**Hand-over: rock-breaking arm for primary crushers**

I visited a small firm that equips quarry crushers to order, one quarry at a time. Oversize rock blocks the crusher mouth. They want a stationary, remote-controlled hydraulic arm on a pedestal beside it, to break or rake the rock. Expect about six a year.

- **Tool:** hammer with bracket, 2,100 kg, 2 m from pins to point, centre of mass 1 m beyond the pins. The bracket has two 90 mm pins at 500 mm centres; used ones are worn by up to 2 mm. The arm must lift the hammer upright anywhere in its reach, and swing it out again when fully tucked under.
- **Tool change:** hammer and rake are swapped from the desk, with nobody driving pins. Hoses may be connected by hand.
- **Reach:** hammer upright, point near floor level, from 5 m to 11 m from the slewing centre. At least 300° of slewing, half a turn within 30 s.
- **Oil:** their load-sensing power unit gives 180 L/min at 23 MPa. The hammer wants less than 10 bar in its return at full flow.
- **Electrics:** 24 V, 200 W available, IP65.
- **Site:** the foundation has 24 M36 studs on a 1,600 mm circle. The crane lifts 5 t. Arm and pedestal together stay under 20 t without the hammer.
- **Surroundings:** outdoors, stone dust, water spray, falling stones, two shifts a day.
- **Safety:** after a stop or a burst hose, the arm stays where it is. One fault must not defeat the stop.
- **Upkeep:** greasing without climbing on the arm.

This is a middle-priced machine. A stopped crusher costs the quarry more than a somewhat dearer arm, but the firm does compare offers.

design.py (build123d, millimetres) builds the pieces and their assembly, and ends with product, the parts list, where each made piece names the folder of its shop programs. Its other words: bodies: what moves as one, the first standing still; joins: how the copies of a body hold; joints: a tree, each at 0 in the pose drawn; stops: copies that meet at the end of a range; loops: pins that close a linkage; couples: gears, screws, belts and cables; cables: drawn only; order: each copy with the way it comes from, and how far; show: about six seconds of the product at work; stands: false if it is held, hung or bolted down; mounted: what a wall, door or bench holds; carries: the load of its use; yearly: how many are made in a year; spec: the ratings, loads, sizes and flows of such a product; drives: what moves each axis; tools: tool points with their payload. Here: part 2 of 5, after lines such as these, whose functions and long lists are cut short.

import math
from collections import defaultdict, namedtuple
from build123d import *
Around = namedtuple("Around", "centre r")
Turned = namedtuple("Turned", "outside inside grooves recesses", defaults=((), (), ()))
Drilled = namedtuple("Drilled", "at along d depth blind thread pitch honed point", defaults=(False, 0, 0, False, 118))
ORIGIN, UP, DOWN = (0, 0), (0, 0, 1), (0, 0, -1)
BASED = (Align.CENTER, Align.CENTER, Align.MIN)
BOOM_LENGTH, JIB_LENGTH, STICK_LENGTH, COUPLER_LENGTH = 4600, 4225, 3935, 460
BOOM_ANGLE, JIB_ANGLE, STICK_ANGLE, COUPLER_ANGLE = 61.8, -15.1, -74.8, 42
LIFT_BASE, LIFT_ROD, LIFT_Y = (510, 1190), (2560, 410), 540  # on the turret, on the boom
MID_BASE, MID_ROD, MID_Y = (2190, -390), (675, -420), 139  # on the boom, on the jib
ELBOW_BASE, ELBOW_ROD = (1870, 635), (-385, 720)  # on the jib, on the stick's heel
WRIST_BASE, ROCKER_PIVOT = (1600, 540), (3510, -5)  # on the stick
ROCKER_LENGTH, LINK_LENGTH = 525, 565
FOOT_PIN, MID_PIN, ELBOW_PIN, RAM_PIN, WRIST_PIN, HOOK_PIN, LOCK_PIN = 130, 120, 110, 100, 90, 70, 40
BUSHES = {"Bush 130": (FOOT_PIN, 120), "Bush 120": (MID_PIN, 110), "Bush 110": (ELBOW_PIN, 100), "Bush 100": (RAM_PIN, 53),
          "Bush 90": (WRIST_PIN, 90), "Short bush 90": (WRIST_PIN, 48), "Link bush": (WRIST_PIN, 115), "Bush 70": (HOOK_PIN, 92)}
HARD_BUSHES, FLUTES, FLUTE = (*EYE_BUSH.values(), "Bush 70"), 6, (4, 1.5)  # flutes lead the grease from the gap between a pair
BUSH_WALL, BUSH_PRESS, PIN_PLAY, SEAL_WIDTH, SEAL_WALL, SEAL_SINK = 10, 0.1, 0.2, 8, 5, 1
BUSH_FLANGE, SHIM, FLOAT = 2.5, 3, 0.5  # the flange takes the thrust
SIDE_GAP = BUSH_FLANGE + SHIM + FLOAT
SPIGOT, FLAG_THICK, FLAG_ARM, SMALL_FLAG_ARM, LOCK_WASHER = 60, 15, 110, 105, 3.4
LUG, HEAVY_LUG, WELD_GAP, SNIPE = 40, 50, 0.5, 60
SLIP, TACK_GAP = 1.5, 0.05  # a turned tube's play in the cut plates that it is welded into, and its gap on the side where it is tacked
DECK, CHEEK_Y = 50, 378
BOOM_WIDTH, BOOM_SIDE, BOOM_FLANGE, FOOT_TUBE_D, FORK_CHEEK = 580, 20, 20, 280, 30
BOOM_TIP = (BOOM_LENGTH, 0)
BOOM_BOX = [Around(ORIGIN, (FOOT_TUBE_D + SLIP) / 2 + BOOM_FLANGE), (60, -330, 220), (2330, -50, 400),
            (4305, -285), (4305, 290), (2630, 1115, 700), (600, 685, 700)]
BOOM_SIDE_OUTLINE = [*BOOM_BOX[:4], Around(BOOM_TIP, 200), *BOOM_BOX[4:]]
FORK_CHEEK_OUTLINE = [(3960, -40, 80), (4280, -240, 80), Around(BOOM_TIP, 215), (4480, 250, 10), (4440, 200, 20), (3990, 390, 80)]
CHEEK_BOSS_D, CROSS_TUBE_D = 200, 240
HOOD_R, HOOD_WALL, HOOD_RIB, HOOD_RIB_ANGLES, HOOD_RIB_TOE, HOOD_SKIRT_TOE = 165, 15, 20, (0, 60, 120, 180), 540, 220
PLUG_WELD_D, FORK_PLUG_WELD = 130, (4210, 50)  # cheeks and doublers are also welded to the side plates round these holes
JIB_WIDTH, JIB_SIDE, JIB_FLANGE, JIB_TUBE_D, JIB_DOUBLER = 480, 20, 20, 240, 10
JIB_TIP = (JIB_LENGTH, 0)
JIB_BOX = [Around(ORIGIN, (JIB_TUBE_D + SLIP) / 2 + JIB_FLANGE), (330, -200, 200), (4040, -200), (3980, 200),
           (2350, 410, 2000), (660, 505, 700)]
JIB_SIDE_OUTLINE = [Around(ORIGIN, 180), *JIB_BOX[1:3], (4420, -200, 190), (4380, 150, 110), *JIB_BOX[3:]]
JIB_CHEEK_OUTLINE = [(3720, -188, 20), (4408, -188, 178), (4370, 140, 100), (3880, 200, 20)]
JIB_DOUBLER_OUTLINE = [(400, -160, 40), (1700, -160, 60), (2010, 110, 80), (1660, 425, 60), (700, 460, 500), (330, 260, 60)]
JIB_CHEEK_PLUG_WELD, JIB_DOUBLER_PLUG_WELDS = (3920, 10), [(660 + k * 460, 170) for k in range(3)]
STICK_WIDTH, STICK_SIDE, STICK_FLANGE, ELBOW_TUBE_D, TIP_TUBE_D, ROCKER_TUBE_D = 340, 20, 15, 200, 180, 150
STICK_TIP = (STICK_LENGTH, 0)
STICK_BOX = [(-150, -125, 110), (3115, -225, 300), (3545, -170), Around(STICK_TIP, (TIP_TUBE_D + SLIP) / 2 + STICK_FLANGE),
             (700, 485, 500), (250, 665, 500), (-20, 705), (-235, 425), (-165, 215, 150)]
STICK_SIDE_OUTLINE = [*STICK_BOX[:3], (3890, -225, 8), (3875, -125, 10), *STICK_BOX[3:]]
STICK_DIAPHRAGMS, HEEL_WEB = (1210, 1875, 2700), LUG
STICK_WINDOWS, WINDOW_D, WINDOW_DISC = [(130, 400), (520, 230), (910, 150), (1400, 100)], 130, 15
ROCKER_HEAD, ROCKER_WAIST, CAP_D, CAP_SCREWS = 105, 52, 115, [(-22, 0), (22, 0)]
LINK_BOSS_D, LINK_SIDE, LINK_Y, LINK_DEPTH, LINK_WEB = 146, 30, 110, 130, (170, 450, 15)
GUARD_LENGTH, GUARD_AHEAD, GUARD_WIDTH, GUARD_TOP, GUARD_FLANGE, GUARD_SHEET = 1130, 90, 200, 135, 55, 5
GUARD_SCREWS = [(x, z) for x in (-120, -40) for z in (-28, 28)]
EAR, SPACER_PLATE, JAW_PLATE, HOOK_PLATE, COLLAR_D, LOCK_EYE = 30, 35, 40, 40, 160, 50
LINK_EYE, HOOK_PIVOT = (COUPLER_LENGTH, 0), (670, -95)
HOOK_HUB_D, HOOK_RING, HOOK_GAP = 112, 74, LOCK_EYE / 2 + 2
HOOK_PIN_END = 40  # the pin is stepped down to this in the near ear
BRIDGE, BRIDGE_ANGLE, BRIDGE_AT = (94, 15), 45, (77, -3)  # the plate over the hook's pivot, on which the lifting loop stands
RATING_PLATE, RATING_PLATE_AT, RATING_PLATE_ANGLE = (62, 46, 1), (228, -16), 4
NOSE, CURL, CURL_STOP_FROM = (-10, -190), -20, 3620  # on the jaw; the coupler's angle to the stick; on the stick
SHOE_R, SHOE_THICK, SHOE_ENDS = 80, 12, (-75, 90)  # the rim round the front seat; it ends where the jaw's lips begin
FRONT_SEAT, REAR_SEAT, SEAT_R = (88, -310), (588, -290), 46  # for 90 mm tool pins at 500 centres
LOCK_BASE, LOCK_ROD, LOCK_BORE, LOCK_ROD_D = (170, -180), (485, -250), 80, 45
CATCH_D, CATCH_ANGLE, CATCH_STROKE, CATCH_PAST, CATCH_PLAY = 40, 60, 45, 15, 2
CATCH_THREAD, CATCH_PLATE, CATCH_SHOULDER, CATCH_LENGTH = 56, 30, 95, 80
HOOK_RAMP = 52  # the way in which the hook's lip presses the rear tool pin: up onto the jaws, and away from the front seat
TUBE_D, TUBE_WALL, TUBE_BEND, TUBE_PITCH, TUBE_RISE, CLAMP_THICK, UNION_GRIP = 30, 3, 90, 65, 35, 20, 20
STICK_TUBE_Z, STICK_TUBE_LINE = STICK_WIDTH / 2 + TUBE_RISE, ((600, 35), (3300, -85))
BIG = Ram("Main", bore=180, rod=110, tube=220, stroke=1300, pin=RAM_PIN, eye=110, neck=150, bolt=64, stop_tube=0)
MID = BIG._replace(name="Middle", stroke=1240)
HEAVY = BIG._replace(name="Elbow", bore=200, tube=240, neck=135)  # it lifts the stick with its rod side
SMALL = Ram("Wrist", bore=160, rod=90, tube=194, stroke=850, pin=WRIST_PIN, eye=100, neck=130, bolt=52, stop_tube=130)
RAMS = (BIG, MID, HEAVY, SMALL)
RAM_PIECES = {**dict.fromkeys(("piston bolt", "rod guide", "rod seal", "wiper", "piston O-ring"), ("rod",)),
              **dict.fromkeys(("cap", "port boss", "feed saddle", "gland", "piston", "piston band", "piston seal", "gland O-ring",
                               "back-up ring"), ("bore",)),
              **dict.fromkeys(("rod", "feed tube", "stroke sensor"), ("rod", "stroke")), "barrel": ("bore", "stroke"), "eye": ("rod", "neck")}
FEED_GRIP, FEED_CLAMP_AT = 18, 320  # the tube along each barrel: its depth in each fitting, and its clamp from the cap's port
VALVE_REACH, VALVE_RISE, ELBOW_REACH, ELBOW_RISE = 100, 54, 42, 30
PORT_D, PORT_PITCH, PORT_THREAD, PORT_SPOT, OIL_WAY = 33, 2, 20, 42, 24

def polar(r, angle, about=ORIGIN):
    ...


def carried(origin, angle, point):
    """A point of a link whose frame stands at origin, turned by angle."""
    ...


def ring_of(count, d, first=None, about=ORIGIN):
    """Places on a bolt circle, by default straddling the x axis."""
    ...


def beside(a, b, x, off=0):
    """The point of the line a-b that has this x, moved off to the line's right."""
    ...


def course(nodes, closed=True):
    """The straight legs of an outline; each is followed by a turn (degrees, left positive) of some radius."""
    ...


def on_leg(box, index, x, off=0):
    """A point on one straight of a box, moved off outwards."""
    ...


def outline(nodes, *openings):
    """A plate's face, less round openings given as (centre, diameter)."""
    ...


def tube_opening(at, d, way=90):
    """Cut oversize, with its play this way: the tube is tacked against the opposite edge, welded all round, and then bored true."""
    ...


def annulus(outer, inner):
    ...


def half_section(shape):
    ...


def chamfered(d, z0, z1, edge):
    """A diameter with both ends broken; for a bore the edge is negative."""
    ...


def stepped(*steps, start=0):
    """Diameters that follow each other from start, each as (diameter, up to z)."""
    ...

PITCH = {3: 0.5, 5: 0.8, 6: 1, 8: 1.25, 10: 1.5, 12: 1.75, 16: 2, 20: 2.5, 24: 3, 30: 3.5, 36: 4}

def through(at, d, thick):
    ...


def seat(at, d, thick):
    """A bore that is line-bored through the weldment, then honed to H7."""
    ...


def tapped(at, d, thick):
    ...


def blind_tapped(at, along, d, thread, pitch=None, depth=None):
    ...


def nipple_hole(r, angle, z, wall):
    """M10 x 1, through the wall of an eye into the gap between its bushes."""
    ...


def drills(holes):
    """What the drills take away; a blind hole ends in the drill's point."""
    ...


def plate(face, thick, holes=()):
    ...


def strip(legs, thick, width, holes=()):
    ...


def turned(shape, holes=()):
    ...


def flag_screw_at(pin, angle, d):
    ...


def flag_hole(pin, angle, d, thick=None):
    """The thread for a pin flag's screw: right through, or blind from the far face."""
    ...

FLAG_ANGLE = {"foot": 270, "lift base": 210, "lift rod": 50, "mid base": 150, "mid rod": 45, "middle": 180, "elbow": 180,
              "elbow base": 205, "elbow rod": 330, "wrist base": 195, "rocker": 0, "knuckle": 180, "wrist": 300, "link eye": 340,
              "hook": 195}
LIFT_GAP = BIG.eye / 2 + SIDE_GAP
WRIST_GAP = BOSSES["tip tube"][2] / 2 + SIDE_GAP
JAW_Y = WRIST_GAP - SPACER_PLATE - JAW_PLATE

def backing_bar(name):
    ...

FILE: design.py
def make_boom_back_backing():
    return backing_bar("boom back")


def make_jib_belly_backing():
    return backing_bar("jib belly")


def make_jib_back_backing():
    return backing_bar("jib back")


def make_stick_belly_backing():
    return backing_bar("stick belly")


def make_stick_back_backing():
    return backing_bar("stick back")


def make_lifting_eye():
    return plate(outline([(-150, 0), (150, 0), Around((0, 68), 62)], ((0, 68), 55)), 25)


BOOM_SIDE_HOLES = [seat(BOOM_TIP, MID_PIN, BOOM_SIDE)]
FORK_CHEEK_HOLES = [seat(BOOM_TIP, MID_PIN, FORK_CHEEK), blind_tapped((*flag_screw_at(BOOM_TIP, FLAG_ANGLE["middle"], MID_PIN), 0), UP, 16, 20,
                                                                      depth=23)]
HOOD_RISE, HOOD_CORNER = LIFT_Y + LIFT_GAP - BOOM_WIDTH / 2, HOOD_R + HOOD_WALL
HOOD_RIB_OUTLINE = [(HOOD_CORNER, 0), (HOOD_RIB_TOE, 0), (HOOD_RIB_TOE, 15), (300, 110, 300), (HOOD_CORNER + HOOD_WALL, HOOD_RISE),
                    (HOOD_CORNER, HOOD_RISE)]
HOOD_SKIRT_OUTLINE = [ORIGIN, (HOOD_SKIRT_TOE, 0), (HOOD_SKIRT_TOE, 15), (45, 90, 150), (30, HOOD_RISE), (0, HOOD_RISE)]
HOOD_COVER_OUTLINE = [(190, -140, 50), (225, 0, 60), (112, 205, 60), (-85, 205, 60), (-235, 40, 50), (-205, -140, 40)]
HOOD_COVER_HOLES = [seat(ORIGIN, RAM_PIN, HEAVY_LUG), flag_hole(ORIGIN, FLAG_ANGLE["lift rod"] + BOOM_ANGLE, RAM_PIN, HEAVY_LUG)]
MID_BASE_LUG_OUTLINE = [on_leg(BOOM_BOX, 1, 2275), on_leg(BOOM_BOX, 1, 1480), Around(MID_BASE, 140)]
MID_ROD_LUG_OUTLINE = [on_leg(JIB_BOX, 1, 1270), on_leg(JIB_BOX, 1, 400), Around(MID_ROD, 150)]
ELBOW_LUG_OUTLINE = [on_leg(JIB_BOX, 4, 950), on_leg(JIB_BOX, 4, 1975), Around(ELBOW_BASE, 125)]
# The ears wrap both corners of the heel, so that back and belly take their load in shear
HEEL_EAR_OUTLINE = [on_leg(STICK_BOX, 7, -190), *STICK_BOX[7:5:-1], on_leg(STICK_BOX, 5, 180), on_leg(STICK_BOX, 5, 180, 15), Around(ELBOW_ROD, 130)]
WRIST_LUG_OUTLINE = [on_leg(STICK_BOX, 3, 1200), on_leg(STICK_BOX, 3, 1900), on_leg(STICK_BOX, 3, 1900, 20), (1700, 405, 20), Around(WRIST_BASE, 100)]
# Cylinder lugs: outline, pin, its diameter, the flag's direction, and whether the flag's thread runs through (None: no flag)
LUGS = {"mid base outer lug": (MID_BASE_LUG_OUTLINE, MID_BASE, RAM_PIN, FLAG_ANGLE["mid base"], True),
        "mid base inner lug": (MID_BASE_LUG_OUTLINE, MID_BASE, RAM_PIN, None, None),
        "mid rod outer lug": (MID_ROD_LUG_OUTLINE, MID_ROD, RAM_PIN, FLAG_ANGLE["mid rod"], True),
        "mid rod inner lug": (MID_ROD_LUG_OUTLINE, MID_ROD, RAM_PIN, None, None),
        "elbow lug": (ELBOW_LUG_OUTLINE, ELBOW_BASE, RAM_PIN, FLAG_ANGLE["elbow base"], False),
        "heel ear": (HEEL_EAR_OUTLINE, ELBOW_ROD, RAM_PIN, FLAG_ANGLE["elbow rod"], False),
        "wrist lug": (WRIST_LUG_OUTLINE, WRIST_BASE, WRIST_PIN, FLAG_ANGLE["wrist base"], False)}
# The fork plates run on into the box, between its belly and back, and taper out there
JIB_FORK_OUTLINE = [(3560, 0, 60), on_leg(JIB_BOX, 1, 3760, -JIB_FLANGE), (*on_leg(JIB_BOX, 1, 4405, -JIB_FLANGE), 170), (4368, 138, 100),
                    on_leg(JIB_BOX, 3, 3980, -JIB_FLANGE), on_leg(JIB_BOX, 3, 3870, -JIB_FLANGE)]
JIB_SIDE_HOLES, JIB_CHEEK_HOLES = ([seat(JIB_TIP, ELBOW_PIN, thick), through(flag_screw_at(JIB_TIP, FLAG_ANGLE["elbow"], ELBOW_PIN), 17.5, thick)]
                                   for thick in (JIB_SIDE, JIB_DOUBLER))
JIB_FORK_HOLES = [seat(JIB_TIP, ELBOW_PIN, LUG), flag_hole(JIB_TIP, FLAG_ANGLE["elbow"], ELBOW_PIN)]


def lug_holes(name):
    _, pin, d, angle, right_through = LUGS[name]
    return [seat(pin, d, LUG)] + ([] if angle is None else [flag_hole(pin, angle, d, LUG if right_through else None)])


def make_mid_base_outer_lug():
    return plate(outline(LUGS["mid base outer lug"][0]), LUG, lug_holes("mid base outer lug"))


def make_mid_base_inner_lug():
    return plate(outline(LUGS["mid base inner lug"][0]), LUG, lug_holes("mid base inner lug"))


def make_mid_rod_outer_lug():
    return plate(outline(LUGS["mid rod outer lug"][0]), LUG, lug_holes("mid rod outer lug"))


def make_mid_rod_inner_lug():
    return plate(outline(LUGS["mid rod inner lug"][0]), LUG, lug_holes("mid rod inner lug"))


def make_elbow_lug():
    return plate(outline(LUGS["elbow lug"][0]), LUG, lug_holes("elbow lug"))


def make_heel_ear():
    return plate(outline(LUGS["heel ear"][0]), LUG, lug_holes("heel ear"))


def make_wrist_lug():
    return plate(outline(LUGS["wrist lug"][0]), LUG, lug_holes("wrist lug"))


def make_boom_side():
    return plate(outline(BOOM_SIDE_OUTLINE, tube_opening(ORIGIN, FOOT_TUBE_D), tube_opening(LIFT_ROD, CROSS_TUBE_D)), BOOM_SIDE, BOOM_SIDE_HOLES)


def make_fork_cheek():
    return plate(outline(FORK_CHEEK_OUTLINE, (FORK_PLUG_WELD, PLUG_WELD_D)), FORK_CHEEK, FORK_CHEEK_HOLES)


def make_hood_plate():
    """Stands between two ribs, which leave a V for the weld at each end."""
    half = (HOOD_R * math.sin(math.pi / 6) - HOOD_RIB / 2 - TACK_GAP) / math.cos(math.pi / 6)
    return plate(outline([(-half, 0), (half, 0), (half, HOOD_RISE), (-half, HOOD_RISE)]), HOOD_WALL)


def make_hood_rib():
    return plate(outline(HOOD_RIB_OUTLINE), HOOD_RIB)


def make_hood_skirt():
    return plate(outline(HOOD_SKIRT_OUTLINE), HOOD_WALL)


def make_hood_cover():
    return plate(outline(HOOD_COVER_OUTLINE), HEAVY_LUG, HOOD_COVER_HOLES)


def make_jib_near_side():
    return plate(outline(JIB_SIDE_OUTLINE, tube_opening(ORIGIN, JIB_TUBE_D)), JIB_SIDE, JIB_SIDE_HOLES[:1])


def make_jib_far_side():
    return plate(outline(JIB_SIDE_OUTLINE, tube_opening(ORIGIN, JIB_TUBE_D)), JIB_SIDE, JIB_SIDE_HOLES)


def make_jib_fork_plate():
    return plate(outline(JIB_FORK_OUTLINE), LUG, JIB_FORK_HOLES)


def make_jib_near_cheek():
    return plate(outline(JIB_CHEEK_OUTLINE, (JIB_CHEEK_PLUG_WELD, PLUG_WELD_D)), JIB_DOUBLER, JIB_CHEEK_HOLES[:1])


def make_jib_far_cheek():
    return plate(outline(JIB_CHEEK_OUTLINE, (JIB_CHEEK_PLUG_WELD, PLUG_WELD_D)), JIB_DOUBLER, JIB_CHEEK_HOLES)


def make_jib_doubler():
    return plate(outline(JIB_DOUBLER_OUTLINE, *((at, PLUG_WELD_D) for at in JIB_DOUBLER_PLUG_WELDS)), JIB_DOUBLER)


def make_heel_web():
    """Backs a heel ear from inside, and passes its load to the stick's back and belly."""
    legs = course(STICK_BOX)[5:8]
    corners = [polar(STICK_FLANGE / math.cos(math.radians(leg.turn / 2)), leg.way + leg.turn / 2 + 90, leg.end) for leg in legs[:2]]
    ends = [polar(STICK_FLANGE, leg.way + 90, p) for leg, p in ((legs[0], legs[0].start), (legs[2], legs[2].end))]
    return plate(outline([ends[0], *corners, ends[1]]), HEEL_WEB)


def make_curl_stop():
    """Fills the corner between the stick's chin and its side, and is welded to both."""
    face, edge = STICK_LENGTH + carried(ORIGIN, CURL, NOSE)[0], [node[:2] for node in STICK_SIDE_OUTLINE[2:4]]
    return plate(outline([beside(*edge, CURL_STOP_FROM), beside(*edge, face), on_leg(STICK_BOX, 2, face), on_leg(STICK_BOX, 2, CURL_STOP_FROM)]),
                 HEAVY_LUG)


def make_stick_side():
    rounds = ((ORIGIN, ELBOW_TUBE_D), (ROCKER_PIVOT, ROCKER_TUBE_D), (STICK_TIP, TIP_TUBE_D), *((at, WINDOW_D) for at in STICK_WINDOWS))
    return plate(outline(STICK_SIDE_OUTLINE, *(tube_opening(at, d) for at, d in rounds)), STICK_SIDE)


def make_window_disc():
    with BuildPart() as disc:
        with BuildSketch():
            Circle(WINDOW_D / 2)
        extrude(amount=WINDOW_DISC)
    return disc.part


# ---------------------------------------------------------------- wrist linkage and coupler

ROCKER_END = (ROCKER_LENGTH, 0)
ROCKER_OUTLINE = [Around(ORIGIN, ROCKER_HEAD - 5), (170, -ROCKER_WAIST, 150), (ROCKER_LENGTH - 175, -ROCKER_WAIST, 150),
                  Around(ROCKER_END, ROCKER_HEAD), (ROCKER_LENGTH - 175, ROCKER_WAIST, 150), (170, ROCKER_WAIST, 150)]
ROCKER_HOLES = [hole for at, name in ((ORIGIN, "rocker"), (ROCKER_END, "knuckle"))
                for hole in (seat(at, WRIST_PIN, LUG), flag_hole(at, FLAG_ANGLE[name], WRIST_PIN))]
CAP_THICK = 12
CAP_HOLES = [through(p, 11, CAP_THICK) for p in CAP_SCREWS]
GUARD_RUN = course([(-GUARD_WIDTH / 2, GUARD_TOP - GUARD_FLANGE), (-GUARD_WIDTH / 2, GUARD_TOP, 3 * GUARD_SHEET),
                    (GUARD_WIDTH / 2, GUARD_TOP, 3 * GUARD_SHEET), (GUARD_WIDTH / 2, GUARD_TOP - GUARD_FLANGE)][::-1], False)
GUARD_MIDDLE = GUARD_AHEAD - GUARD_LENGTH / 2
GUARD_HOLES = [Drilled((-z, GUARD_TOP, x - GUARD_MIDDLE), (0, -1, 0), 11, GUARD_SHEET) for x, z in GUARD_SCREWS]
GUARD_BLOCK = (120, 90, GUARD_TOP - GUARD_SHEET - SMALL.eye_r)
GUARD_BLOCK_AT = sum(x for x, _ in GUARD_SCREWS) / len(GUARD_SCREWS)
GUARD_BLOCK_HOLES = [blind_tapped((x - GUARD_BLOCK_AT, z, GUARD_BLOCK[2]), DOWN, 10, 20) for x, z in GUARD_SCREWS]
EAR_OUTLINE = [Around(ORIGIN, 92), (5, -235, 20), (110, -130, 200), (290, -70, 300), (450, -125, 200), (600, -215, 220), (805, -115, 15),
               (685, 0, 100), Around(LINK_EYE, 88), (240, 10, 300)]
EAR_HOLES = [seat(ORIGIN, WRIST_PIN, EAR), seat(LINK_EYE, WRIST_PIN, EAR), seat(HOOK_PIVOT, HOOK_PIN_END, EAR)]
FAR_EAR_HOLES = [*EAR_HOLES[:2], seat(HOOK_PIVOT, HOOK_PIN, EAR), flag_hole(HOOK_PIVOT, FLAG_ANGLE["hook"], HOOK_PIN, EAR)]
# The spacer ties ear and jaw together under both pins; it stays clear of the stick's side at full curl
SPACER_OUTLINE = [(60, -118, 15), (76, -186, 10), (135, -135, 100), (330, -110, 200), (450, -150, 200), (600, -225, 220), (800, -122, 15),
                  (683, -6, 90), (580, -10, 20), (545, -90, 60), (375, -90, 60), (340, 10, 20), (250, 0, 60), (125, -70, 100)]
SPACER_HOLES = [seat(HOOK_PIVOT, HOOK_PIN, SPACER_PLATE)]
JAW_REST = REAR_SEAT[1] + WRIST_PIN / 2  # the hook clamps the rear tool pin against this, and the hammer's thrust bears here
JAW_OUTLINE = [(*NOSE, 10), (*polar(79, -90 - CURL, NOSE), 20), Around(FRONT_SEAT, -SEAT_R), (55, -366, 8), (100, -412, 30), (200, -398, 100),
               (310, -305, 300), (470, -215, 80), (545, JAW_REST, 60), (684, JAW_REST, 15),
               *((*carried(HOOK_PIVOT, BRIDGE_ANGLE, (BRIDGE_AT[0], y)), r) for y, r in ((-112, 20), (62, 30))),
               (595, -15, 20), (550, -95, 40), (130, -95, 80)]
JAW_HOLES = [seat(HOOK_PIVOT, HOOK_PIN, JAW_PLATE), seat(LOCK_BASE, LOCK_PIN, JAW_PLATE)]
# The lip is a straight ramp under the tool pin, a wedge of 15 degrees to its path; the throat behind it stays clear of the pin.
# Prying with the wrist's whole pull puts 380 kN on it, and 21 kN m on the lock cylinder, whose check valve holds that.
HOOK_OUTLINE = [Around(HOOK_PIVOT, HOOK_RING), (555, -135, 60), (435, -220, 50), (462, -340, 90), (550, -398, 70), (612, -384, 6),
                (*carried(REAR_SEAT, HOOK_RAMP, (-WRIST_PIN / 2, -55)), 8),
                Around(carried(REAR_SEAT, HOOK_RAMP, (SEAT_R - WRIST_PIN / 2, 14)), -SEAT_R), (685, -215, 30)]
HOOK_HOLES = [seat(LOCK_ROD, LOCK_PIN, HOOK_PLATE)]
TIE_AT, TIE_ANGLE, TIE_WIDTH, TIE_THICK, FLAG_BLOCK_D = (228, -352), 40, 110, 20, 44  # the cross plate between the jaws
FLAG_BLOCK_HOLES = [tapped(ORIGIN, 16, EAR)]
LOCK_LENGTH = math.dist(LOCK_BASE, LOCK_ROD)
CATCH_TIP = carried(FRONT_SEAT, CATCH_ANGLE, (-CATCH_PAST, WRIST_PIN / 2 + CATCH_PLAY + CATCH_D / 2))
CATCH_PLATE_HOLES = [Drilled((0, 0, CATCH_PLATE), DOWN, CATCH_THREAD, CATCH_PLATE, thread=CATCH_PLATE, pitch=2)]
CATCH_VALVE, CATCH_VALVE_AT = (40, 50, 44), (0, -48, CATCH_SHOULDER + 22)


def make_rocker():
    return plate(outline(ROCKER_OUTLINE), LUG, ROCKER_HOLES)


def make_pin_cap():
    with BuildPart() as cap:
        Cylinder(CAP_D / 2, CAP_THICK, align=BASED)
        add(drills(CAP_HOLES), mode=Mode.SUBTRACT)
    return cap.part


def make_link_side():
    with BuildPart() as side:
        with BuildSketch():
            with Locations((LINK_LENGTH / 2, 0)):
                Rectangle(LINK_LENGTH - 2 * 45, LINK_DEPTH)
            with Locations(*[tube_opening(at, LINK_BOSS_D, way)[0] for at, way in ((ORIGIN, 180), ((LINK_LENGTH, 0), 0))]):
                Circle((LINK_BOSS_D + SLIP) / 2, mode=Mode.SUBTRACT)
        extrude(amount=LINK_SIDE)
    return side.part


def slab(length, width, thick, holes=()):
    with BuildPart() as piece:
        Box(length, width, thick, align=BASED)
        if holes:
            add(drills(holes), mode=Mode.SUBTRACT)
    return piece.part


def make_link_web():
    return slab(LINK_WEB[1] - LINK_WEB[0], 2 * LINK_Y, LINK_WEB[2])


def make_rod_guard():
    return strip(GUARD_RUN, GUARD_SHEET, GUARD_LENGTH, GUARD_HOLES)


def make_guard_block():
    return slab(*GUARD_BLOCK, GUARD_BLOCK_HOLES)


def make_coupler_ear():
    return plate(outline(EAR_OUTLINE), EAR, EAR_HOLES)


def make_far_coupler_ear():
    return plate(outline(EAR_OUTLINE), EAR, FAR_EAR_HOLES)


def make_rating_plate():
    with BuildSketch() as face:
        RectangleRounded(*RATING_PLATE[:2], 3)
    return plate(face.sketch, RATING_PLATE[2])


def make_coupler_spacer():
    return plate(outline(SPACER_OUTLINE), SPACER_PLATE, SPACER_HOLES)


def make_jaw_plate():
    return plate(outline(JAW_OUTLINE), JAW_PLATE, JAW_HOLES)


def make_jaw_shoe():
    with BuildSketch() as face:
        add(annulus(2 * SHOE_R, 2 * SEAT_R + 2))
        Polygon(ORIGIN, *(polar(2 * SHOE_R, a) for a in (SHOE_ENDS[0], -20, 50, SHOE_ENDS[1])), align=None, mode=Mode.INTERSECT)
    return plate(face.sketch, SHOE_THICK)


def make_coupler_tie():
    return slab(TIE_WIDTH, 2 * JAW_Y, TIE_THICK)


def make_coupler_bridge():
    return slab(BRIDGE[0], 2 * (JAW_Y + JAW_PLATE / 2), BRIDGE[1])


def make_coupler_loop():
    return plate(outline([(-45, 0), (45, 0), Around((0, 40), 48)], ((0, 40), 50)), 25)


def make_flag_block():
    with BuildPart() as block:
        Cylinder(FLAG_BLOCK_D / 2, EAR, align=BASED)
        add(drills(FLAG_BLOCK_HOLES), mode=Mode.SUBTRACT)
    return block.part


def make_hook_plate():
    return plate(outline(HOOK_OUTLINE, tube_opening(HOOK_PIVOT, HOOK_HUB_D, HOOK_RAMP + 180)), HOOK_PLATE, HOOK_HOLES)


def make_lock_barrel():
    """With bushed eyes, a stroke sensor, a check valve, and a spring that holds the hook shut if the oil fails."""
    with BuildPart() as barrel:
        Cylinder(34, 2 * JAW_Y - 6)
        with BuildSketch(Plane.YZ.offset(24)):
            Circle(LOCK_BORE / 2 + 8)
        extrude(amount=176)
        with Locations((90, 54, 0)):
            Box(60, 24, 44)
        add(drills([Drilled((0, 0, JAW_Y), DOWN, LOCK_PIN, 2 * JAW_Y), Drilled((200, 0, 0), (-1, 0, 0), LOCK_ROD_D, 160)]), mode=Mode.SUBTRACT)
    return barrel.part


def make_lock_rod():
    with BuildPart() as rod:
        Cylinder(32, LOCK_EYE)
        with BuildSketch(Plane.YZ):
            Circle((LOCK_ROD_D - 0.1) / 2)
        extrude(amount=-215)
        Hole(LOCK_PIN / 2)
    return rod.part


def make_catch_plate():
    return slab(TIE_WIDTH, 2 * JAW_Y, CATCH_PLATE, CATCH_PLATE_HOLES)


def make_catch_case():
    """Measured from the bolt's tip. Oil from the hook's opening line draws the bolt back only while the case's own valve is switched."""
    nose, top = CATCH_SHOULDER - CATCH_PLATE - 5, CATCH_SHOULDER + CATCH_LENGTH
    with BuildPart() as case:
        revolve(half_section(Turned(chamfered(CATCH_THREAD, nose, top, 1.5))), Axis.Z)
        with BuildSketch(Plane.XY.offset(CATCH_SHOULDER)):
            RegularPolygon(32.5, 6, major_radius=False, rotation=30)
        extrude(amount=16)
        with Locations(CATCH_VALVE_AT):
            Box(*CATCH_VALVE, align=BASED)
        add(drills([Drilled((0, 0, nose), UP, CATCH_D, top - nose - 8)]), mode=Mode.SUBTRACT)
    return case.part


def make_catch_bolt():
    return turned(Turned(chamfered(CATCH_D - 0.1, 0, CATCH_SHOULDER + CATCH_LENGTH - 8 - CATCH_STROKE, 2)))


# ---------------------------------------------------------------- pins, bushes, seals and washers

# Diameter, length, and the thickness of the fork at the flag
PINS = {"foot pin": (FOOT_PIN, 2 * (CHEEK_Y + HEAVY_LUG), HEAVY_LUG),
        "lift pin": (RAM_PIN, LIFT_Y + LIFT_GAP + HEAVY_LUG - CHEEK_Y, HEAVY_LUG),
        "cylinder pin": (RAM_PIN, 2 * (LIFT_GAP + LUG), LUG),
        "middle pin": (MID_PIN, BOOM_WIDTH + 2 * FORK_CHEEK, BOOM_SIDE + FORK_CHEEK),
        "elbow pin": (ELBOW_PIN, JIB_WIDTH + 2 * JIB_DOUBLER, JIB_DOUBLER + JIB_SIDE + LUG),
        "wrist pin": (WRIST_PIN, SMALL.eye + 2 * (SIDE_GAP + LUG), LUG),
        "rocker pin": (WRIST_PIN, 2 * (WRIST_GAP + LUG) + 0.5, LUG),
        "coupler pin": (WRIST_PIN, 2 * (WRIST_GAP + 2 * EAR), 2 * EAR),
        "hook pin": (HOOK_PIN, 2 * (WRIST_GAP + EAR) + 2, EAR + SPACER_PLATE + JAW_PLATE)}
LONG_PINS = ("foot pin", "middle pin", "elbow pin", "coupler pin")
EYE_PINS = {"lift pin": BIG, "cylinder pin": BIG, "wrist pin": SMALL}
NIPPLE_SINK, PIN_PLUG = 16, (27, 2, 12)  # the plug's thread, pitch and length
SPIGOT_LENGTH, GREASE_GROOVE, GREASE_WAY = FLAG_THICK + 5, 29, 126  # the groove's distance from a bush's flange; the longest way
# The lock cylinder's pins: the length between their circlips, DIN 471
CLIP_PINS = {"lock pin": 2 * (JAW_Y + JAW_PLATE) + 1, "lock rod pin": 2 * (HOOK_GAP + HOOK_PLATE) + 1}
CLIP_GROOVE, CLIP_WIDTH, CLIP_LAND = 37.5, 1.85, 5
CLIP_PIN_SINK = {"lock pin": 32, "lock rod pin": 0}  # how deep the grease nipple lies in the far end


def pin_section(name):
    d, length = PINS[name][0] - PIN_PLAY, PINS[name][1]
    nose = [(d, length - 6), (d - 4, length)]
    if name == "hook pin":
        step, end = 2 * WRIST_GAP + EAR - 1, HOOK_PIN_END - PIN_PLAY
        nose = [(d, step - 6), (d - 4, step), (end + 1, step), (end, step + 0.5), (end, length - 1.5), (end - 3, length)]
    return Turned([(SPIGOT - 2, -SPIGOT_LENGTH), (SPIGOT, 1 - SPIGOT_LENGTH), (SPIGOT, -0.5), (SPIGOT + 1, 0), (d - 2, 0), (d, 1), *nose])


def pin_holes(name):
    """An outlet to the groove of each bush. A long pin has a second nipple, M10 x 1 too, sunk in its far end;
    a rocker pin, which a cap covers there, has one plugged way to both outlets. Its middle, where it bends most, has no cross hole."""
    d, length, fork = PINS[name]
    groove = fork + SIDE_GAP + (EYE_PINS[name].eye / 2 if name in EYE_PINS else GREASE_GROOVE)
    outlet = lambda z: Drilled((d / 2, 0, z), (-1, 0, 0), 6, d / 2)
    way = min(GREASE_WAY, SPIGOT_LENGTH + groove + 25 * (name == "rocker pin") + 5)
    holes = [blind_tapped((0, 0, -SPIGOT_LENGTH), UP, 10, 12, 1, way), outlet(groove)]
    if groove + SPIGOT_LENGTH > way:  # the outlet leans back to the end of the way
        back = Vector(-d / 2 - 1, 0, way - SPIGOT_LENGTH - 3 - groove)
        holes[1] = Drilled((d / 2 + 1, 0, groove), tuple(back.normalized()), 6, back.length)
    if name == "rocker pin":
        plug, pitch, long = PIN_PLUG
        holes += [blind_tapped((0, 0, length), DOWN, plug, long + 4, pitch, length - groove - 20),
                  outlet(length - groove), *(blind_tapped((*p, length), DOWN, 10, 22) for p in CAP_SCREWS)]
    elif name in LONG_PINS:
        holes += [Drilled((0, 0, length), DOWN, 20, NIPPLE_SINK - 2, True), blind_tapped((0, 0, length), DOWN, 10, NIPPLE_SINK + 10, 1, groove + 5),
                  outlet(length - groove)]
    return holes


def make_pin_plug():
    d, _, length = PIN_PLUG
    with BuildPart() as plug:
        revolve(half_section(Turned(chamfered(d, -length, 0, 1))), Axis.Z)
        with BuildSketch():
            RegularPolygon(6, 6, major_radius=False)
        extrude(amount=-7, mode=Mode.SUBTRACT)
    return plug.part


def clip_pin_section(name):
    half = CLIP_PINS[name] / 2
    end = half + CLIP_WIDTH + CLIP_LAND
    return Turned(chamfered(LOCK_PIN - PIN_PLAY, -end, end, 1.5), (),
                  [(CLIP_GROOVE, -half - CLIP_WIDTH, -half), (CLIP_GROOVE, half, half + CLIP_WIDTH)])


def clip_pin_holes(name):
    """From the nipple to the middle of the eye."""
    end, sink = clip_pin_section(name).outside[-1][1], CLIP_PIN_SINK[name]
    floor = end - max(sink - 2, 0)
    well = [Drilled((0, 0, -end), UP, 20, end - floor, True)] if sink else []
    return [*well, blind_tapped((0, 0, -floor), UP, 10, 12, 1, floor + 3), Drilled((LOCK_PIN / 2, 0, 0), (-1, 0, 0), 4, LOCK_PIN / 2)]

def bush_section(name):
    """The flange's rim is tapered, and leads the eye into its fork. The link's bush runs right through its boss, with a seal at each end."""
    d, length = BUSHES[name]
    body, rim, recess, depth = d + 2 * BUSH_WALL + BUSH_PRESS, d + 4 * BUSH_WALL, d + 2 * SEAL_WALL, SEAL_SINK + SEAL_WIDTH
    mouth = [(recess + 1.6, 0), (recess, 0.8), (recess, depth), (d + 2, depth), (d, depth + 1)]
    far_end = mouth if name == "Link bush" else [(d + 2, 0), (d, 1)]
    return Turned([(rim - 8, -BUSH_FLANGE), (rim, -1), (rim, 0), (body, 0), (body, length - 2), (body - 2, length)],
                  [*((w, z - BUSH_FLANGE) for w, z in mouth), *((w, length - z) for w, z in far_end[::-1])], (),
                  [] if name in HARD_BUSHES else [(d + 4, GREASE_GROOVE - 3, GREASE_GROOVE + 3)])


def flute_points(name):
    """The section of the flutes, and of the broach that cuts them."""
    r, (width, depth) = BUSHES[name][0] / 2, FLUTE
    corners = [(r - 2, -width / 2), (r + depth, -width / 2, 1), (r + depth, width / 2, 1), (r - 2, width / 2)]
    return [(*carried(ORIGIN, 360 * k / FLUTES, p), *p[2:]) for k in range(FLUTES) for p in corners]


def hard_bush(name):
    with BuildPart() as bush:
        revolve(half_section(bush_section(name)), Axis.Z)
        extrude(outline(flute_points(name)), BUSHES[name][1], dir=UP, mode=Mode.SUBTRACT)
    return bush.part


def shim(d):
    """A pack of leaves, drawn as one at its mean thickness"""
    return plate(annulus(d + 4 * BUSH_WALL, d + 1), SHIM)


def dust_seal(d):
    """A polyurethane lip in a steel case."""
    lip = [(d - PIN_PLAY - 1.8, 0), (d - PIN_PLAY - 1.8, 2), (d + 4, 5), (d + 4, SEAL_WIDTH)]
    return turned(Turned(stepped((d + 2 * SEAL_WALL, SEAL_WIDTH)), lip))


def flag(arm, head):
    return plate(outline([Around(ORIGIN, head), Around((arm, 0), head - 25)], (ORIGIN, SPIGOT + 2 * WELD_GAP), ((arm, 0), 18)), FLAG_THICK)


def make_foot_pin():
    return turned(pin_section("foot pin"), pin_holes("foot pin"))


def make_lift_pin():
    return turned(pin_section("lift pin"), pin_holes("lift pin"))


def make_cylinder_pin():
    return turned(pin_section("cylinder pin"), pin_holes("cylinder pin"))


def make_middle_pin():
    return turned(pin_section("middle pin"), pin_holes("middle pin"))


def make_elbow_pin():
    return turned(pin_section("elbow pin"), pin_holes("elbow pin"))


def make_wrist_pin():
    return turned(pin_section("wrist pin"), pin_holes("wrist pin"))


def make_rocker_pin():
    return turned(pin_section("rocker pin"), pin_holes("rocker pin"))


def make_coupler_pin():
    return turned(pin_section("coupler pin"), pin_holes("coupler pin"))


def make_hook_pin():
    return turned(pin_section("hook pin"))


def make_lock_pin():
    return turned(clip_pin_section("lock pin"), clip_pin_holes("lock pin"))


def make_lock_rod_pin():
    return turned(clip_pin_section("lock rod pin"), clip_pin_holes("lock rod pin"))


def make_bush_130():
    return turned(bush_section("Bush 130"))


def make_bush_120():
    return turned(bush_section("Bush 120"))


def make_bush_110():
    return turned(bush_section("Bush 110"))


def make_bush_100():
    return hard_bush("Bush 100")


def make_bush_90():
    return turned(bush_section("Bush 90"))


def make_short_bush_90():
    return hard_bush("Short bush 90")


def make_link_bush():
    return turned(bush_section("Link bush"))


def make_bush_70():
    return hard_bush("Bush 70")


def make_shim_130():
    return shim(FOOT_PIN)


def make_shim_120():
    return shim(MID_PIN)


def make_shim_110():
    return shim(ELBOW_PIN)


def make_shim_100():
    return shim(RAM_PIN)


def make_shim_90():
    return shim(WRIST_PIN)


def make_shim_70():
    return shim(HOOK_PIN)


def make_dust_seal_130():
    return dust_seal(130)


def make_dust_seal_120():
    return dust_seal(120)


def make_dust_seal_110():
    return dust_seal(110)


def make_dust_seal_100():
    return dust_seal(100)


def make_dust_seal_90():
    return dust_seal(90)


def make_dust_seal_70():
    return dust_seal(70)


def make_pin_flag():
    return flag(FLAG_ARM, 75)


def make_small_pin_flag():
    return flag(SMALL_FLAG_ARM, 55)


def make_lock_washer():
    return plate(annulus(25.4, 17), LOCK_WASHER)


def split_ring(outer, inner, thick=1.75):
    with BuildPart() as ring:
        extrude(annulus(outer, inner), thick)
        with Locations((outer / 2, 0)):
            Box(outer / 2, 6, thick, align=BASED, mode=Mode.SUBTRACT)
    return ring.part


def make_circlip():
    return split_ring(49, CLIP_GROOVE)


# ---------------------------------------------------------------- cylinders

GLAND_THREAD, BOLT_HEAD, BEVEL = 3, 28, (11, 15)  # the bevel for the cap's seam: along, deep
CAP_RELIEF, ROD_PLAY = (0.6, 30), 0.04  # the bore is wider by so much, for so far, where the cap's seam shrinks it
SENSOR_POCKET, SENSOR_HEAD, SENSOR_GROOVE, SENSOR_LOCK = (48, 40), 21, 45.5, 6  # the magnet stays 30 off the head
SENSOR_SEAL, SENSOR_BACK_UP, SENSOR_O_RING = (43, 12.5), 1.4, 4.2  # the groove's floor and start; the widths for back-up ring and O-ring
# No drill reaches as deep as the sensor, so a rod is hollow bar with a solid spigot shrunk into its end. Oil stays off the eye's seam,
ROD_SPIGOT, SPIGOT_SHRINK = (30, 80), 0.05  # which is welded from both sides over the whole face, and so has no open root
MAGNET_D, MAGNET_BORE, MAGNET, MAGNET_SPACER, MAGNET_FLOOR = 33, 13.5, 8, 5, 25
MAGNET_CLIP, MAGNET_CLIP_AT = (35, 1.3), MAGNET_FLOOR - MAGNET - 2 * MAGNET_SPACER - 1.3  # the groove of DIN 472
PISTON_BAND, PISTON_SEAL, PISTON_LAND, PISTON_O_RING = 5, 52, 70, 88
ROD_LEAD = 6, 30  # length and angle of the lead-in for the seals, ISO 5597
CREST_PLAY = 0.35  # off the gland's thread, ISO 965 6g
PISTON_GROOVE, WIPER_GROOVES = (21, 8.1), {110: (15, 9.5, 10), 90: (10, 6.3, 7)}  # ISO 7425-1 and ISO 6195 A: on the diameter, width, mouth
GLAND_BUFFER, GLAND_GUIDE, GLAND_SEAL, WIPER_LIP, GLAND_O_RING, O_RING_GROOVE, BACK_UP = 17, 35, 79, 3, 18, 6.6, 1.7
BARREL_THREAD, BARREL_LEAD, GLAND_GRIP, GLAND_LOCK, GLAND_LOCK_LENGTH = 34, 6, (55, 76), 46, 12
BAND_WIDTH, BAND_THICK, SEAL_LENGTH, SEAL_SECTION = 40, 2.5, 12, 7.5


def called(ram, piece):
    """A shared piece is named after the first cylinder that has it."""
    return next(f"{other.name} {piece}" for other in RAMS if all(getattr(other, size) == getattr(ram, size) for size in RAM_PIECES[piece]))


def eye_outline(ram):
    """The wrist's eye has flat flanks, one of which carries the rod guard."""
    foot = ram.rod / 2 + 8
    flanks = [(ram.neck - 45, side * ram.eye_r, 60) for side in (-1, 1) if ram is SMALL]
    return [Around(ORIGIN, ram.eye_r), *flanks[:1], (ram.neck, -foot), (ram.neck, foot), *flanks[1:]]


def eye_holes(ram):
    """The wrist's eye has a nipple in its crown, as the knuckle pin has no outlet under it."""
    crown = [nipple_hole(ram.eye_r, 180, ram.eye / 2, ram.eye / 2 - BUSH_WALL)] * (ram is SMALL)
    return [seat(ORIGIN, ram.pin + 2 * BUSH_WALL, ram.eye), *crown]


def cap_section(ram):
    spigot = ram.bore + CAP_RELIEF[0] - 0.2
    outside = [(ram.tube - 6, ram.neck), (ram.tube, ram.neck + 3), (ram.tube, ram.barrel_start - BEVEL[0]),
               (ram.tube - 2 * BEVEL[1], ram.barrel_start),
               (spigot, ram.barrel_start), (spigot, ram.cap_face - 1), (spigot - 2, ram.cap_face)]
    return Turned(outside)


def socket_mouth(ram):
    return -ram.tube / 2, 0, ram.neck + 19


def sensor_lock(ram):
    return ram.cap_face - SENSOR_POCKET[1] + SENSOR_LOCK


def cap_holes(ram):
    """The oil way from the port to the piston; the way through which a draw wire takes the sensor's plug insert to its socket;
    and the hole for the set screw that holds the sensor from outside, behind its O-ring."""
    thread_top = SENSOR_POCKET[0] / 2 + 16
    return [Drilled((ram.bore / 2 - 26, 0, ram.cap_face), DOWN, OIL_WAY, ram.cap_face - ram.cap_port + 2, True),
            Drilled((0, 0, ram.cap_face - SENSOR_POCKET[1]), DOWN, 24, 16, True),
            blind_tapped(socket_mouth(ram), (1, 0, 0), 16, 14, 1.5, round(ram.tube / 2) - 5),
            Drilled((0, ram.tube / 2, sensor_lock(ram)), (0, -1, 0), 11, ram.tube / 2 - thread_top, True),
            Drilled((0, thread_top, sensor_lock(ram)), (0, -1, 0), 8, 17, False, 17, PITCH[8])]


def cap_port(ram):
    spot = Drilled((ram.tube / 2, 0, ram.cap_port), (-1, 0, 0), PORT_SPOT, ram.tube / 2 - ram.port_face)
    port = blind_tapped((ram.port_face, 0, ram.cap_port), (-1, 0, 0), PORT_D, PORT_THREAD, PORT_PITCH, ram.port_face - ram.bore / 2 + 40)
    return spot, port._replace(point=180)


PORT_BOSS, BOSS_SPOT, SADDLE_SINK = 60, 1.5, 5


def head_port(ram):
    spot = Drilled((ram.boss_face + BOSS_SPOT, 0, PORT_BOSS / 2), (-1, 0, 0), PORT_SPOT, BOSS_SPOT)
    return [spot, Drilled((ram.boss_face, 0, PORT_BOSS / 2), (-1, 0, 0), PORT_D, 24, False, 24, PORT_PITCH)]


def barrel_lead(ram):
    """The cone from the thread's core into the bore, which closes the seals."""
    top = ram.barrel_length - BARREL_THREAD - 3 * GLAND_THREAD
    return [(ram.bore, top - BARREL_LEAD), (ram.bore + 6 - GLAND_THREAD, top)]


def barrel_section(ram):
    """One piece from the cap to the gland's flange: no seam lies in the piston's way."""
    relief, lead, end = ram.bore + CAP_RELIEF[0], barrel_lead(ram), ram.barrel_length
    inside = [*stepped((relief, CAP_RELIEF[1])), (ram.bore, CAP_RELIEF[1]), lead[0],
              *stepped((lead[1][0], end - BARREL_THREAD), (ram.bore + 6, end), start=lead[1][1])]
    return Turned(stepped((ram.tube, end)), inside)


def barrel_thread(ram):
    return [blind_tapped((0, 0, ram.barrel_length), DOWN, ram.bore + 6, BARREL_THREAD, GLAND_THREAD)]


def barrel_holes(ram):
    """The rod side's oil way, and the thread for the set screw that locks the gland outside its seal."""
    wall, at = (ram.tube - ram.bore) / 2 + 2, lambda station: (ram.tube / 2, 0, station - ram.barrel_start)
    return [Drilled(at(ram.head_port), (-1, 0, 0), OIL_WAY, wall),
            Drilled(at(ram.gland_face + GLAND_LOCK), (-1, 0, 0), 8, wall, False, wall, PITCH[8])]


def wiper_start(ram):
    return ram.gland_length - WIPER_LIP - WIPER_GROOVES[ram.rod][1]


def gland_section(ram):
    """Measured from its inner face."""
    thread, flange, top, (wiper, _, mouth) = ram.bore + 6 - CREST_PLAY, ram.gland_flange, ram.gland_length, WIPER_GROOVES[ram.rod]
    outside = [(ram.bore - 2.1, 0), (ram.bore - 0.1, 3), (ram.bore - 0.1, GLAND_GRIP[0] - 3),
               (thread, GLAND_GRIP[0]), (thread, flange), (ram.tube - 8, flange), (ram.tube - 8, top - 3), (ram.tube - 14, top)]
    inside = [(ram.rod + 2.5, 0), *stepped((ram.rod + 0.5, top - WIPER_LIP - 1), (ram.rod + mouth, top), start=1)]
    grooves = [(ram.bore - 8, GLAND_O_RING, GLAND_O_RING + O_RING_GROOVE + BACK_UP), (thread - 5, GLAND_GRIP[1], flange)]
    recesses = [*((ram.rod + 2 * SEAL_SECTION, z, z + SEAL_LENGTH + 0.5) for z in (GLAND_BUFFER, GLAND_SEAL)),
                (ram.rod + 2 * BAND_THICK, GLAND_GUIDE, GLAND_GUIDE + BAND_WIDTH), (ram.rod + wiper, wiper_start(ram), top - WIPER_LIP)]
    return Turned(outside, inside, grooves, recesses)


def gland_holes(ram):
    """For a pin spanner."""
    return [Drilled((*p, ram.gland_length), DOWN, 10, 12, True) for p in ring_of(4, round((ram.tube + ram.rod) / 2))]


def piston_section(ram):
    """Guide ring and seal lie in closed grooves; the neck behind them stops on the gland and leaves the port open.
    The crown is relieved, so that oil reaches it at the end of the stroke. The rod's end is let into the back,
    where an O-ring shuts off what passes the bolt's shank and thread."""
    neck, top = ram.rod + 36, ram.piston_length
    outside = [*chamfered(ram.bore - 0.6, 0, PISTON_LAND, 1), (neck, PISTON_LAND), (neck, top - 1), (neck - 2, top)]
    inside = [*stepped((ram.bore - 24, 2), (ram.bolt + 28, BOLT_HEAD + 2)), *chamfered(ram.bolt + 0.1, BOLT_HEAD + 2, ram.rod_seat, -1),
              (ram.rod + 0.1, ram.rod_seat), (ram.rod + 0.1, top - 1), (ram.rod + 2.1, top)]
    grooves = [(ram.bore - 2 * BAND_THICK, PISTON_BAND, PISTON_BAND + BAND_WIDTH),
               (ram.bore - PISTON_GROOVE[0], PISTON_SEAL, PISTON_SEAL + PISTON_GROOVE[1])]
    return Turned(outside, inside, grooves, [(ram.rod + 4.8, PISTON_O_RING, PISTON_O_RING + 4.2)])


def bolt_section(ram):
    """Hollow for the sensor's tube, with the magnet's pocket in its head."""
    end = ram.bolt_end
    outside = [*chamfered(ram.bolt + 26, 2, BOLT_HEAD + 2, 1), (ram.bolt, BOLT_HEAD + 2), (ram.bolt, end - 3), (ram.bolt - 6, end)]
    inside = [(MAGNET_D + 1, 2), *stepped((MAGNET_D, MAGNET_FLOOR), (18, end), start=2.5)]
    return Turned(outside, inside, [(ram.bolt - 5, ram.rod_seat - 8, ram.rod_seat)],
                  [(MAGNET_CLIP[0], MAGNET_CLIP_AT, MAGNET_CLIP_AT + MAGNET_CLIP[1])])


def bolt_holes(ram):
    """For the pin socket that preloads the bolt past the cylinder's pull."""
    return [Drilled((*p, 2), UP, 12, 12, True) for p in ring_of(6, ram.bolt / 2 + 30)]


def rod_holes(ram):
    """The piston bolt's thread, and the seat of the spigot at the other end."""
    return [blind_tapped((0, 0, 0), UP, ram.bolt, ram.bolt_end - ram.rod_seat + 6, GLAND_THREAD),
            Drilled((0, 0, ram.rod_length), DOWN, *ROD_SPIGOT, True, honed=True)]


def feed_length(ram):
    return ram.head_port - ram.cap_port - VALVE_REACH - ELBOW_REACH + 2 * FEED_GRIP


def ram_eye(ram):
    return plate(outline(eye_outline(ram)), ram.eye, eye_holes(ram))


def ram_cap(ram):
    (d, depth), face = SENSOR_POCKET, ram.cap_face
    with BuildPart() as cap:
        revolve(half_section(cap_section(ram)), Axis.Z)
        revolve(half_section(Turned([(d, face - depth), (d, face - 1), (d + 2, face)])), Axis.Z, mode=Mode.SUBTRACT)
        add(drills([*cap_holes(ram), *cap_port(ram)]), mode=Mode.SUBTRACT)
    return cap.part


def ram_barrel(ram):
    return turned(barrel_section(ram), barrel_holes(ram))


def ram_port_boss(ram):
    with BuildSketch() as face:
        Rectangle(ram.boss_face + BOSS_SPOT, PORT_BOSS, align=(Align.MIN, Align.CENTER))
        Circle(ram.tube / 2, mode=Mode.SUBTRACT)
    return plate(face.sketch, PORT_BOSS, head_port(ram))


def ram_feed_saddle(ram):
    with BuildPart() as saddle:
        add(clamp_half(1, ram.tube / 2 - SADDLE_SINK - ram.feed_axis, -1, clamp_seat_holes(1)))
        with Locations((0, -ram.feed_axis)):
            Cylinder(ram.tube / 2, CLAMP_THICK, align=BASED, mode=Mode.SUBTRACT)
    return saddle.part


def ram_gland(ram):
    return turned(gland_section(ram), gland_holes(ram))


def ram_piston(ram):
    return turned(piston_section(ram))


def ram_piston_bolt(ram):
    return turned(bolt_section(ram), bolt_holes(ram))


def rod_lead(ram):
    """The cone starts well under the seals' lips."""
    d, (length, angle) = ram.rod - ROD_PLAY, ROD_LEAD
    return [(d - 2 * length * math.tan(math.radians(angle)), 0), (d, length)]


def ram_rod(ram):
    outside = [*rod_lead(ram), (ram.rod - ROD_PLAY, ram.rod_length)]
    return turned(Turned(outside, stepped((ram.hollow, ram.rod_length))), rod_holes(ram))


def ram_feed_tube(ram):
    return plate(annulus(TUBE_D, TUBE_D - 2 * TUBE_WALL), feed_length(ram))


def ram_piston_band(ram):
    return split_ring(ram.bore - 0.1, ram.bore - 2 * BAND_THICK, BAND_WIDTH - 0.4)


def ram_rod_guide(ram):
    return split_ring(ram.rod + 2 * BAND_THICK, ram.rod + 0.05, BAND_WIDTH - 0.4)


def ram_back_up_ring(ram):
    return plate(annulus(ram.bore, ram.bore - 8), BACK_UP)


def ram_piston_seal(ram):
    width = PISTON_GROOVE[1] - 0.2
    return turned(Turned([(ram.bore - 2, 0), (ram.bore + 1.8, 2.5), (ram.bore + 1.8, width - 2.5), (ram.bore - 2, width)],
                         stepped((ram.bore - PISTON_GROOVE[0], width))))


def ram_rod_seal(ram):
    return turned(Turned(stepped((ram.rod + 2 * SEAL_SECTION, SEAL_LENGTH)),
                         [(ram.rod + 4, 0), (ram.rod - 1.9, 4), (ram.rod - 1.9, 8), (ram.rod + 4, SEAL_LENGTH)]))


def ram_wiper(ram):
    """Its lip stands out through the gland's mouth."""
    groove, width, mouth = WIPER_GROOVES[ram.rod]
    tip = width + WIPER_LIP + 1
    return turned(Turned([*stepped((ram.rod + groove, width - 0.2)), (ram.rod + mouth - 1, width - 0.2), (ram.rod + 2, tip)],
                         [(ram.rod + 3, 0), (ram.rod - 1.8, tip - 2), (ram.rod - 1.8, tip)]))


def o_ring(bore, cord):
    with BuildPart() as ring:
        Torus((bore + cord) / 2, cord / 2)
    return ring.part


def ram_gland_o_ring(ram):
    return o_ring(ram.bore - 8, 5)


def ram_piston_o_ring(ram):
    return o_ring(ram.rod - 1, 3)


def ram_sensor(ram):
    head = chamfered(SENSOR_POCKET[0] - 0.1, 0, SENSOR_HEAD, 1)
    grooves = [(*SENSOR_SEAL, SENSOR_SEAL[1] + SENSOR_BACK_UP + SENSOR_O_RING), (SENSOR_GROOVE, SENSOR_LOCK - 4, SENSOR_LOCK + 4)]
    return turned(Turned([*head, *stepped((10, ram.stroke + 125), start=SENSOR_HEAD)], (), grooves))


def make_main_eye():
    return ram_eye(BIG)


def make_main_cap():
    return ram_cap(BIG)


def make_main_barrel():
    return ram_barrel(BIG)


def make_main_port_boss():
    return ram_port_boss(BIG)


def make_main_feed_saddle():
    return ram_feed_saddle(BIG)


def make_main_gland():
    return ram_gland(BIG)


def make_main_piston():
    return ram_piston(BIG)


def make_main_piston_bolt():
    return ram_piston_bolt(BIG)


def make_main_rod():
    return ram_rod(BIG)


def make_main_feed_tube():
    return ram_feed_tube(BIG)


def make_main_piston_band():
    return ram_piston_band(BIG)


def make_main_rod_guide():
    return ram_rod_guide(BIG)


def make_main_piston_seal():
    return ram_piston_seal(BIG)


def make_main_rod_seal():
    return ram_rod_seal(BIG)


def make_main_wiper():
    return ram_wiper(BIG)


def make_main_gland_o_ring():
    return ram_gland_o_ring(BIG)


def make_main_back_up_ring():
    return ram_back_up_ring(BIG)


def make_main_piston_o_ring():
    return ram_piston_o_ring(BIG)


def make_main_stroke_sensor():
    return ram_sensor(BIG)


def make_middle_barrel():
    return ram_barrel(MID)


def make_middle_rod():
    return ram_rod(MID)


def make_middle_feed_tube():
    return ram_feed_tube(MID)


def make_middle_stroke_sensor():
    return ram_sensor(MID)


def make_elbow_cap():
    return ram_cap(HEAVY)


def make_elbow_eye():
    return ram_eye(HEAVY)


def make_elbow_barrel():
    return ram_barrel(HEAVY)


def make_elbow_port_boss():
    return ram_port_boss(HEAVY)


def make_elbow_feed_saddle():
    return ram_feed_saddle(HEAVY)


def make_elbow_gland():
    return ram_gland(HEAVY)


def make_elbow_piston():
    return ram_piston(HEAVY)


def make_elbow_piston_band():
    return ram_piston_band(HEAVY)


def make_elbow_piston_seal():
    return ram_piston_seal(HEAVY)


def make_elbow_gland_o_ring():
    return ram_gland_o_ring(HEAVY)


def make_elbow_back_up_ring():
    return ram_back_up_ring(HEAVY)


def make_wrist_eye():
    return ram_eye(SMALL)


def make_wrist_cap():
    return ram_cap(SMALL)


def make_wrist_barrel():
    return ram_barrel(SMALL)


def make_wrist_port_boss():
    return ram_port_boss(SMALL)


def make_wrist_feed_saddle():
    return ram_feed_saddle(SMALL)


def make_wrist_gland():
    return ram_gland(SMALL)


def make_wrist_piston():
    return ram_piston(SMALL)


def make_wrist_piston_bolt():
    return ram_piston_bolt(SMALL)


def make_wrist_rod():
    return ram_rod(SMALL)


def make_wrist_feed_tube():
    return ram_feed_tube(SMALL)


def make_wrist_piston_band():
    return ram_piston_band(SMALL)


def make_wrist_rod_guide():
    return ram_rod_guide(SMALL)


def make_wrist_piston_seal():
    return ram_piston_seal(SMALL)


def make_wrist_rod_seal():
    return ram_rod_seal(SMALL)


def make_wrist_wiper():
    return ram_wiper(SMALL)


def make_wrist_gland_o_ring():
    return ram_gland_o_ring(SMALL)


def make_wrist_back_up_ring():
    return ram_back_up_ring(SMALL)


def make_wrist_piston_o_ring():
    return ram_piston_o_ring(SMALL)


def make_wrist_stroke_sensor():
    return ram_sensor(SMALL)


STOP_TUBE = Turned(chamfered(SMALL.rod + 30, 0, SMALL.stop_tube, 1),
                   [*chamfered(SMALL.rod - ROD_PLAY - BUSH_PRESS, 0, 30, -1)[:3], (SMALL.rod + 1, 32), (SMALL.rod + 1, SMALL.stop_tube)])


def make_stop_tube():
    """With the coupler off, and so without the curl stops, it ends the stroke; tight only at the piston's end, so that a puller draws it."""
    return turned(STOP_TUBE)


SPIGOT_SECTION = Turned(chamfered(ROD_SPIGOT[0] + SPIGOT_SHRINK, 0, ROD_SPIGOT[1], 1))


def make_rod_spigot():
    return turned(SPIGOT_SECTION)


def make_sensor_o_ring():
    return o_ring(SENSOR_SEAL[0], 3)


def make_sensor_back_up_ring():
    return plate(annulus(SENSOR_POCKET[0], SENSOR_SEAL[0]), SENSOR_BACK_UP)


def make_sensor_magnet():
    return plate(annulus(MAGNET_D - 0.2, MAGNET_BORE), MAGNET)


def make_magnet_spacer():
    return plate(annulus(MAGNET_D - 0.4, MAGNET_BORE + 0.5), MAGNET_SPACER)


def make_magnet_clip():
    return split_ring(MAGNET_CLIP[0], 28, MAGNET_CLIP[1] - 0.1)


def make_sensor_socket():
    return turned(Turned(stepped((16, 0), (20, 6), (12, 20), start=-9)))


def make_supply_socket():
    return turned(Turned(stepped((20, 0), (27, 8), (23, 26), start=-9)))


def make_stop_socket():
    return turned(Turned(stepped((20, 0), (25, 8), (16, 24), start=-9)))


def banjo(size, reach, rise, ways):
    """A block on a hollow bolt, with a cutting-ring socket for the feed tube at x = reach."""
    with BuildPart() as block:
        revolve(half_section(Turned(stepped((PORT_D, 0), (PORT_SPOT - 2, 8), start=-STUD_GRIP))), Axis.Z)
        with Locations((reach / 2 - 12, 0, 8)):
            Box(reach + 24, *size, align=BASED)
        with BuildSketch(Plane.XY.offset(8 + size[1])):
            RegularPolygon(20.5, 6, major_radius=False)
        extrude(amount=12)
        add(drills([Drilled((reach, 0, rise), (-1, 0, 0), TUBE_D, FEED_GRIP), Drilled((0, 0, -STUD_GRIP), UP, OIL_WAY, STUD_GRIP + 46), *ways]),
            mode=Mode.SUBTRACT)
    return block.part


VALVE_SIZE, VALVE_NIPPLES, STUD_GRIP = (100, 68), [(58, y, 100) for y in (-29, 29)], PORT_THREAD - 2 * PORT_PITCH


def make_holding_valve():
    """The first nipple leads to the feed tube, the second to the cap end through the bolt; the cartridges aren't drawn."""
    (x, y, top), half, roof = VALVE_NIPPLES[1], OIL_WAY / 2, 8 + VALVE_SIZE[1]
    ways = [Drilled((x + half, y, ELBOW_RISE), (-1, 0, 0), OIL_WAY + 1, x + OIL_WAY + 1), Drilled((0, y, ELBOW_RISE), (0, -1, 0), OIL_WAY - 1, y),
            Drilled((x, -y - half, VALVE_RISE), (0, 1, 0), OIL_WAY + 1, y + OIL_WAY),
            Drilled((VALVE_REACH, 0, VALVE_RISE), (-1, 0, 0), OIL_WAY - 1, VALVE_REACH - x)]
    with BuildPart() as valve:
        add(banjo(VALVE_SIZE, VALVE_REACH, VALVE_RISE, ways))
        with Locations(*[(*p[:2], roof) for p in VALVE_NIPPLES]):
            Cylinder(18, top - roof, align=BASED)
        add(drills([Drilled(p, DOWN, OIL_WAY - 1, top - z) for p, z in zip(VALVE_NIPPLES, (VALVE_RISE, ELBOW_RISE))]), mode=Mode.SUBTRACT)
    return valve.part


def make_banjo_elbow():
    return banjo((48, 46), ELBOW_REACH, ELBOW_RISE, [Drilled((ELBOW_REACH, 0, ELBOW_RISE), (-1, 0, 0), OIL_WAY - 1, ELBOW_REACH)])


# ---------------------------------------------------------------- tubes, clamps and valves

def tube_corner(box, index, off):
    """The corner of a tube that follows a box over the bend after one of its legs."""
    leg = course(box)[index]
    return (*polar(off / math.cos(math.radians(leg.turn / 2)), leg.way + leg.turn / 2 - 90, box[(index + 1) % len(box)][:2]), leg.radius + off)


def stick_tube_at(x, row=0):
    return beside(*STICK_TUBE_LINE, x, -row * TUBE_PITCH)


def boom_run(start, tail):
    """The foot end stands free over the boom's curve."""
    crest = (4080, 990)
    return [on_leg(BOOM_BOX, 5, start, TUBE_RISE), tube_corner(BOOM_BOX, 4, TUBE_RISE), (*on_leg(BOOM_BOX, 4, 3760, TUBE_RISE), TUBE_BEND),
            (*crest, TUBE_BEND), polar(tail, -12, crest)]
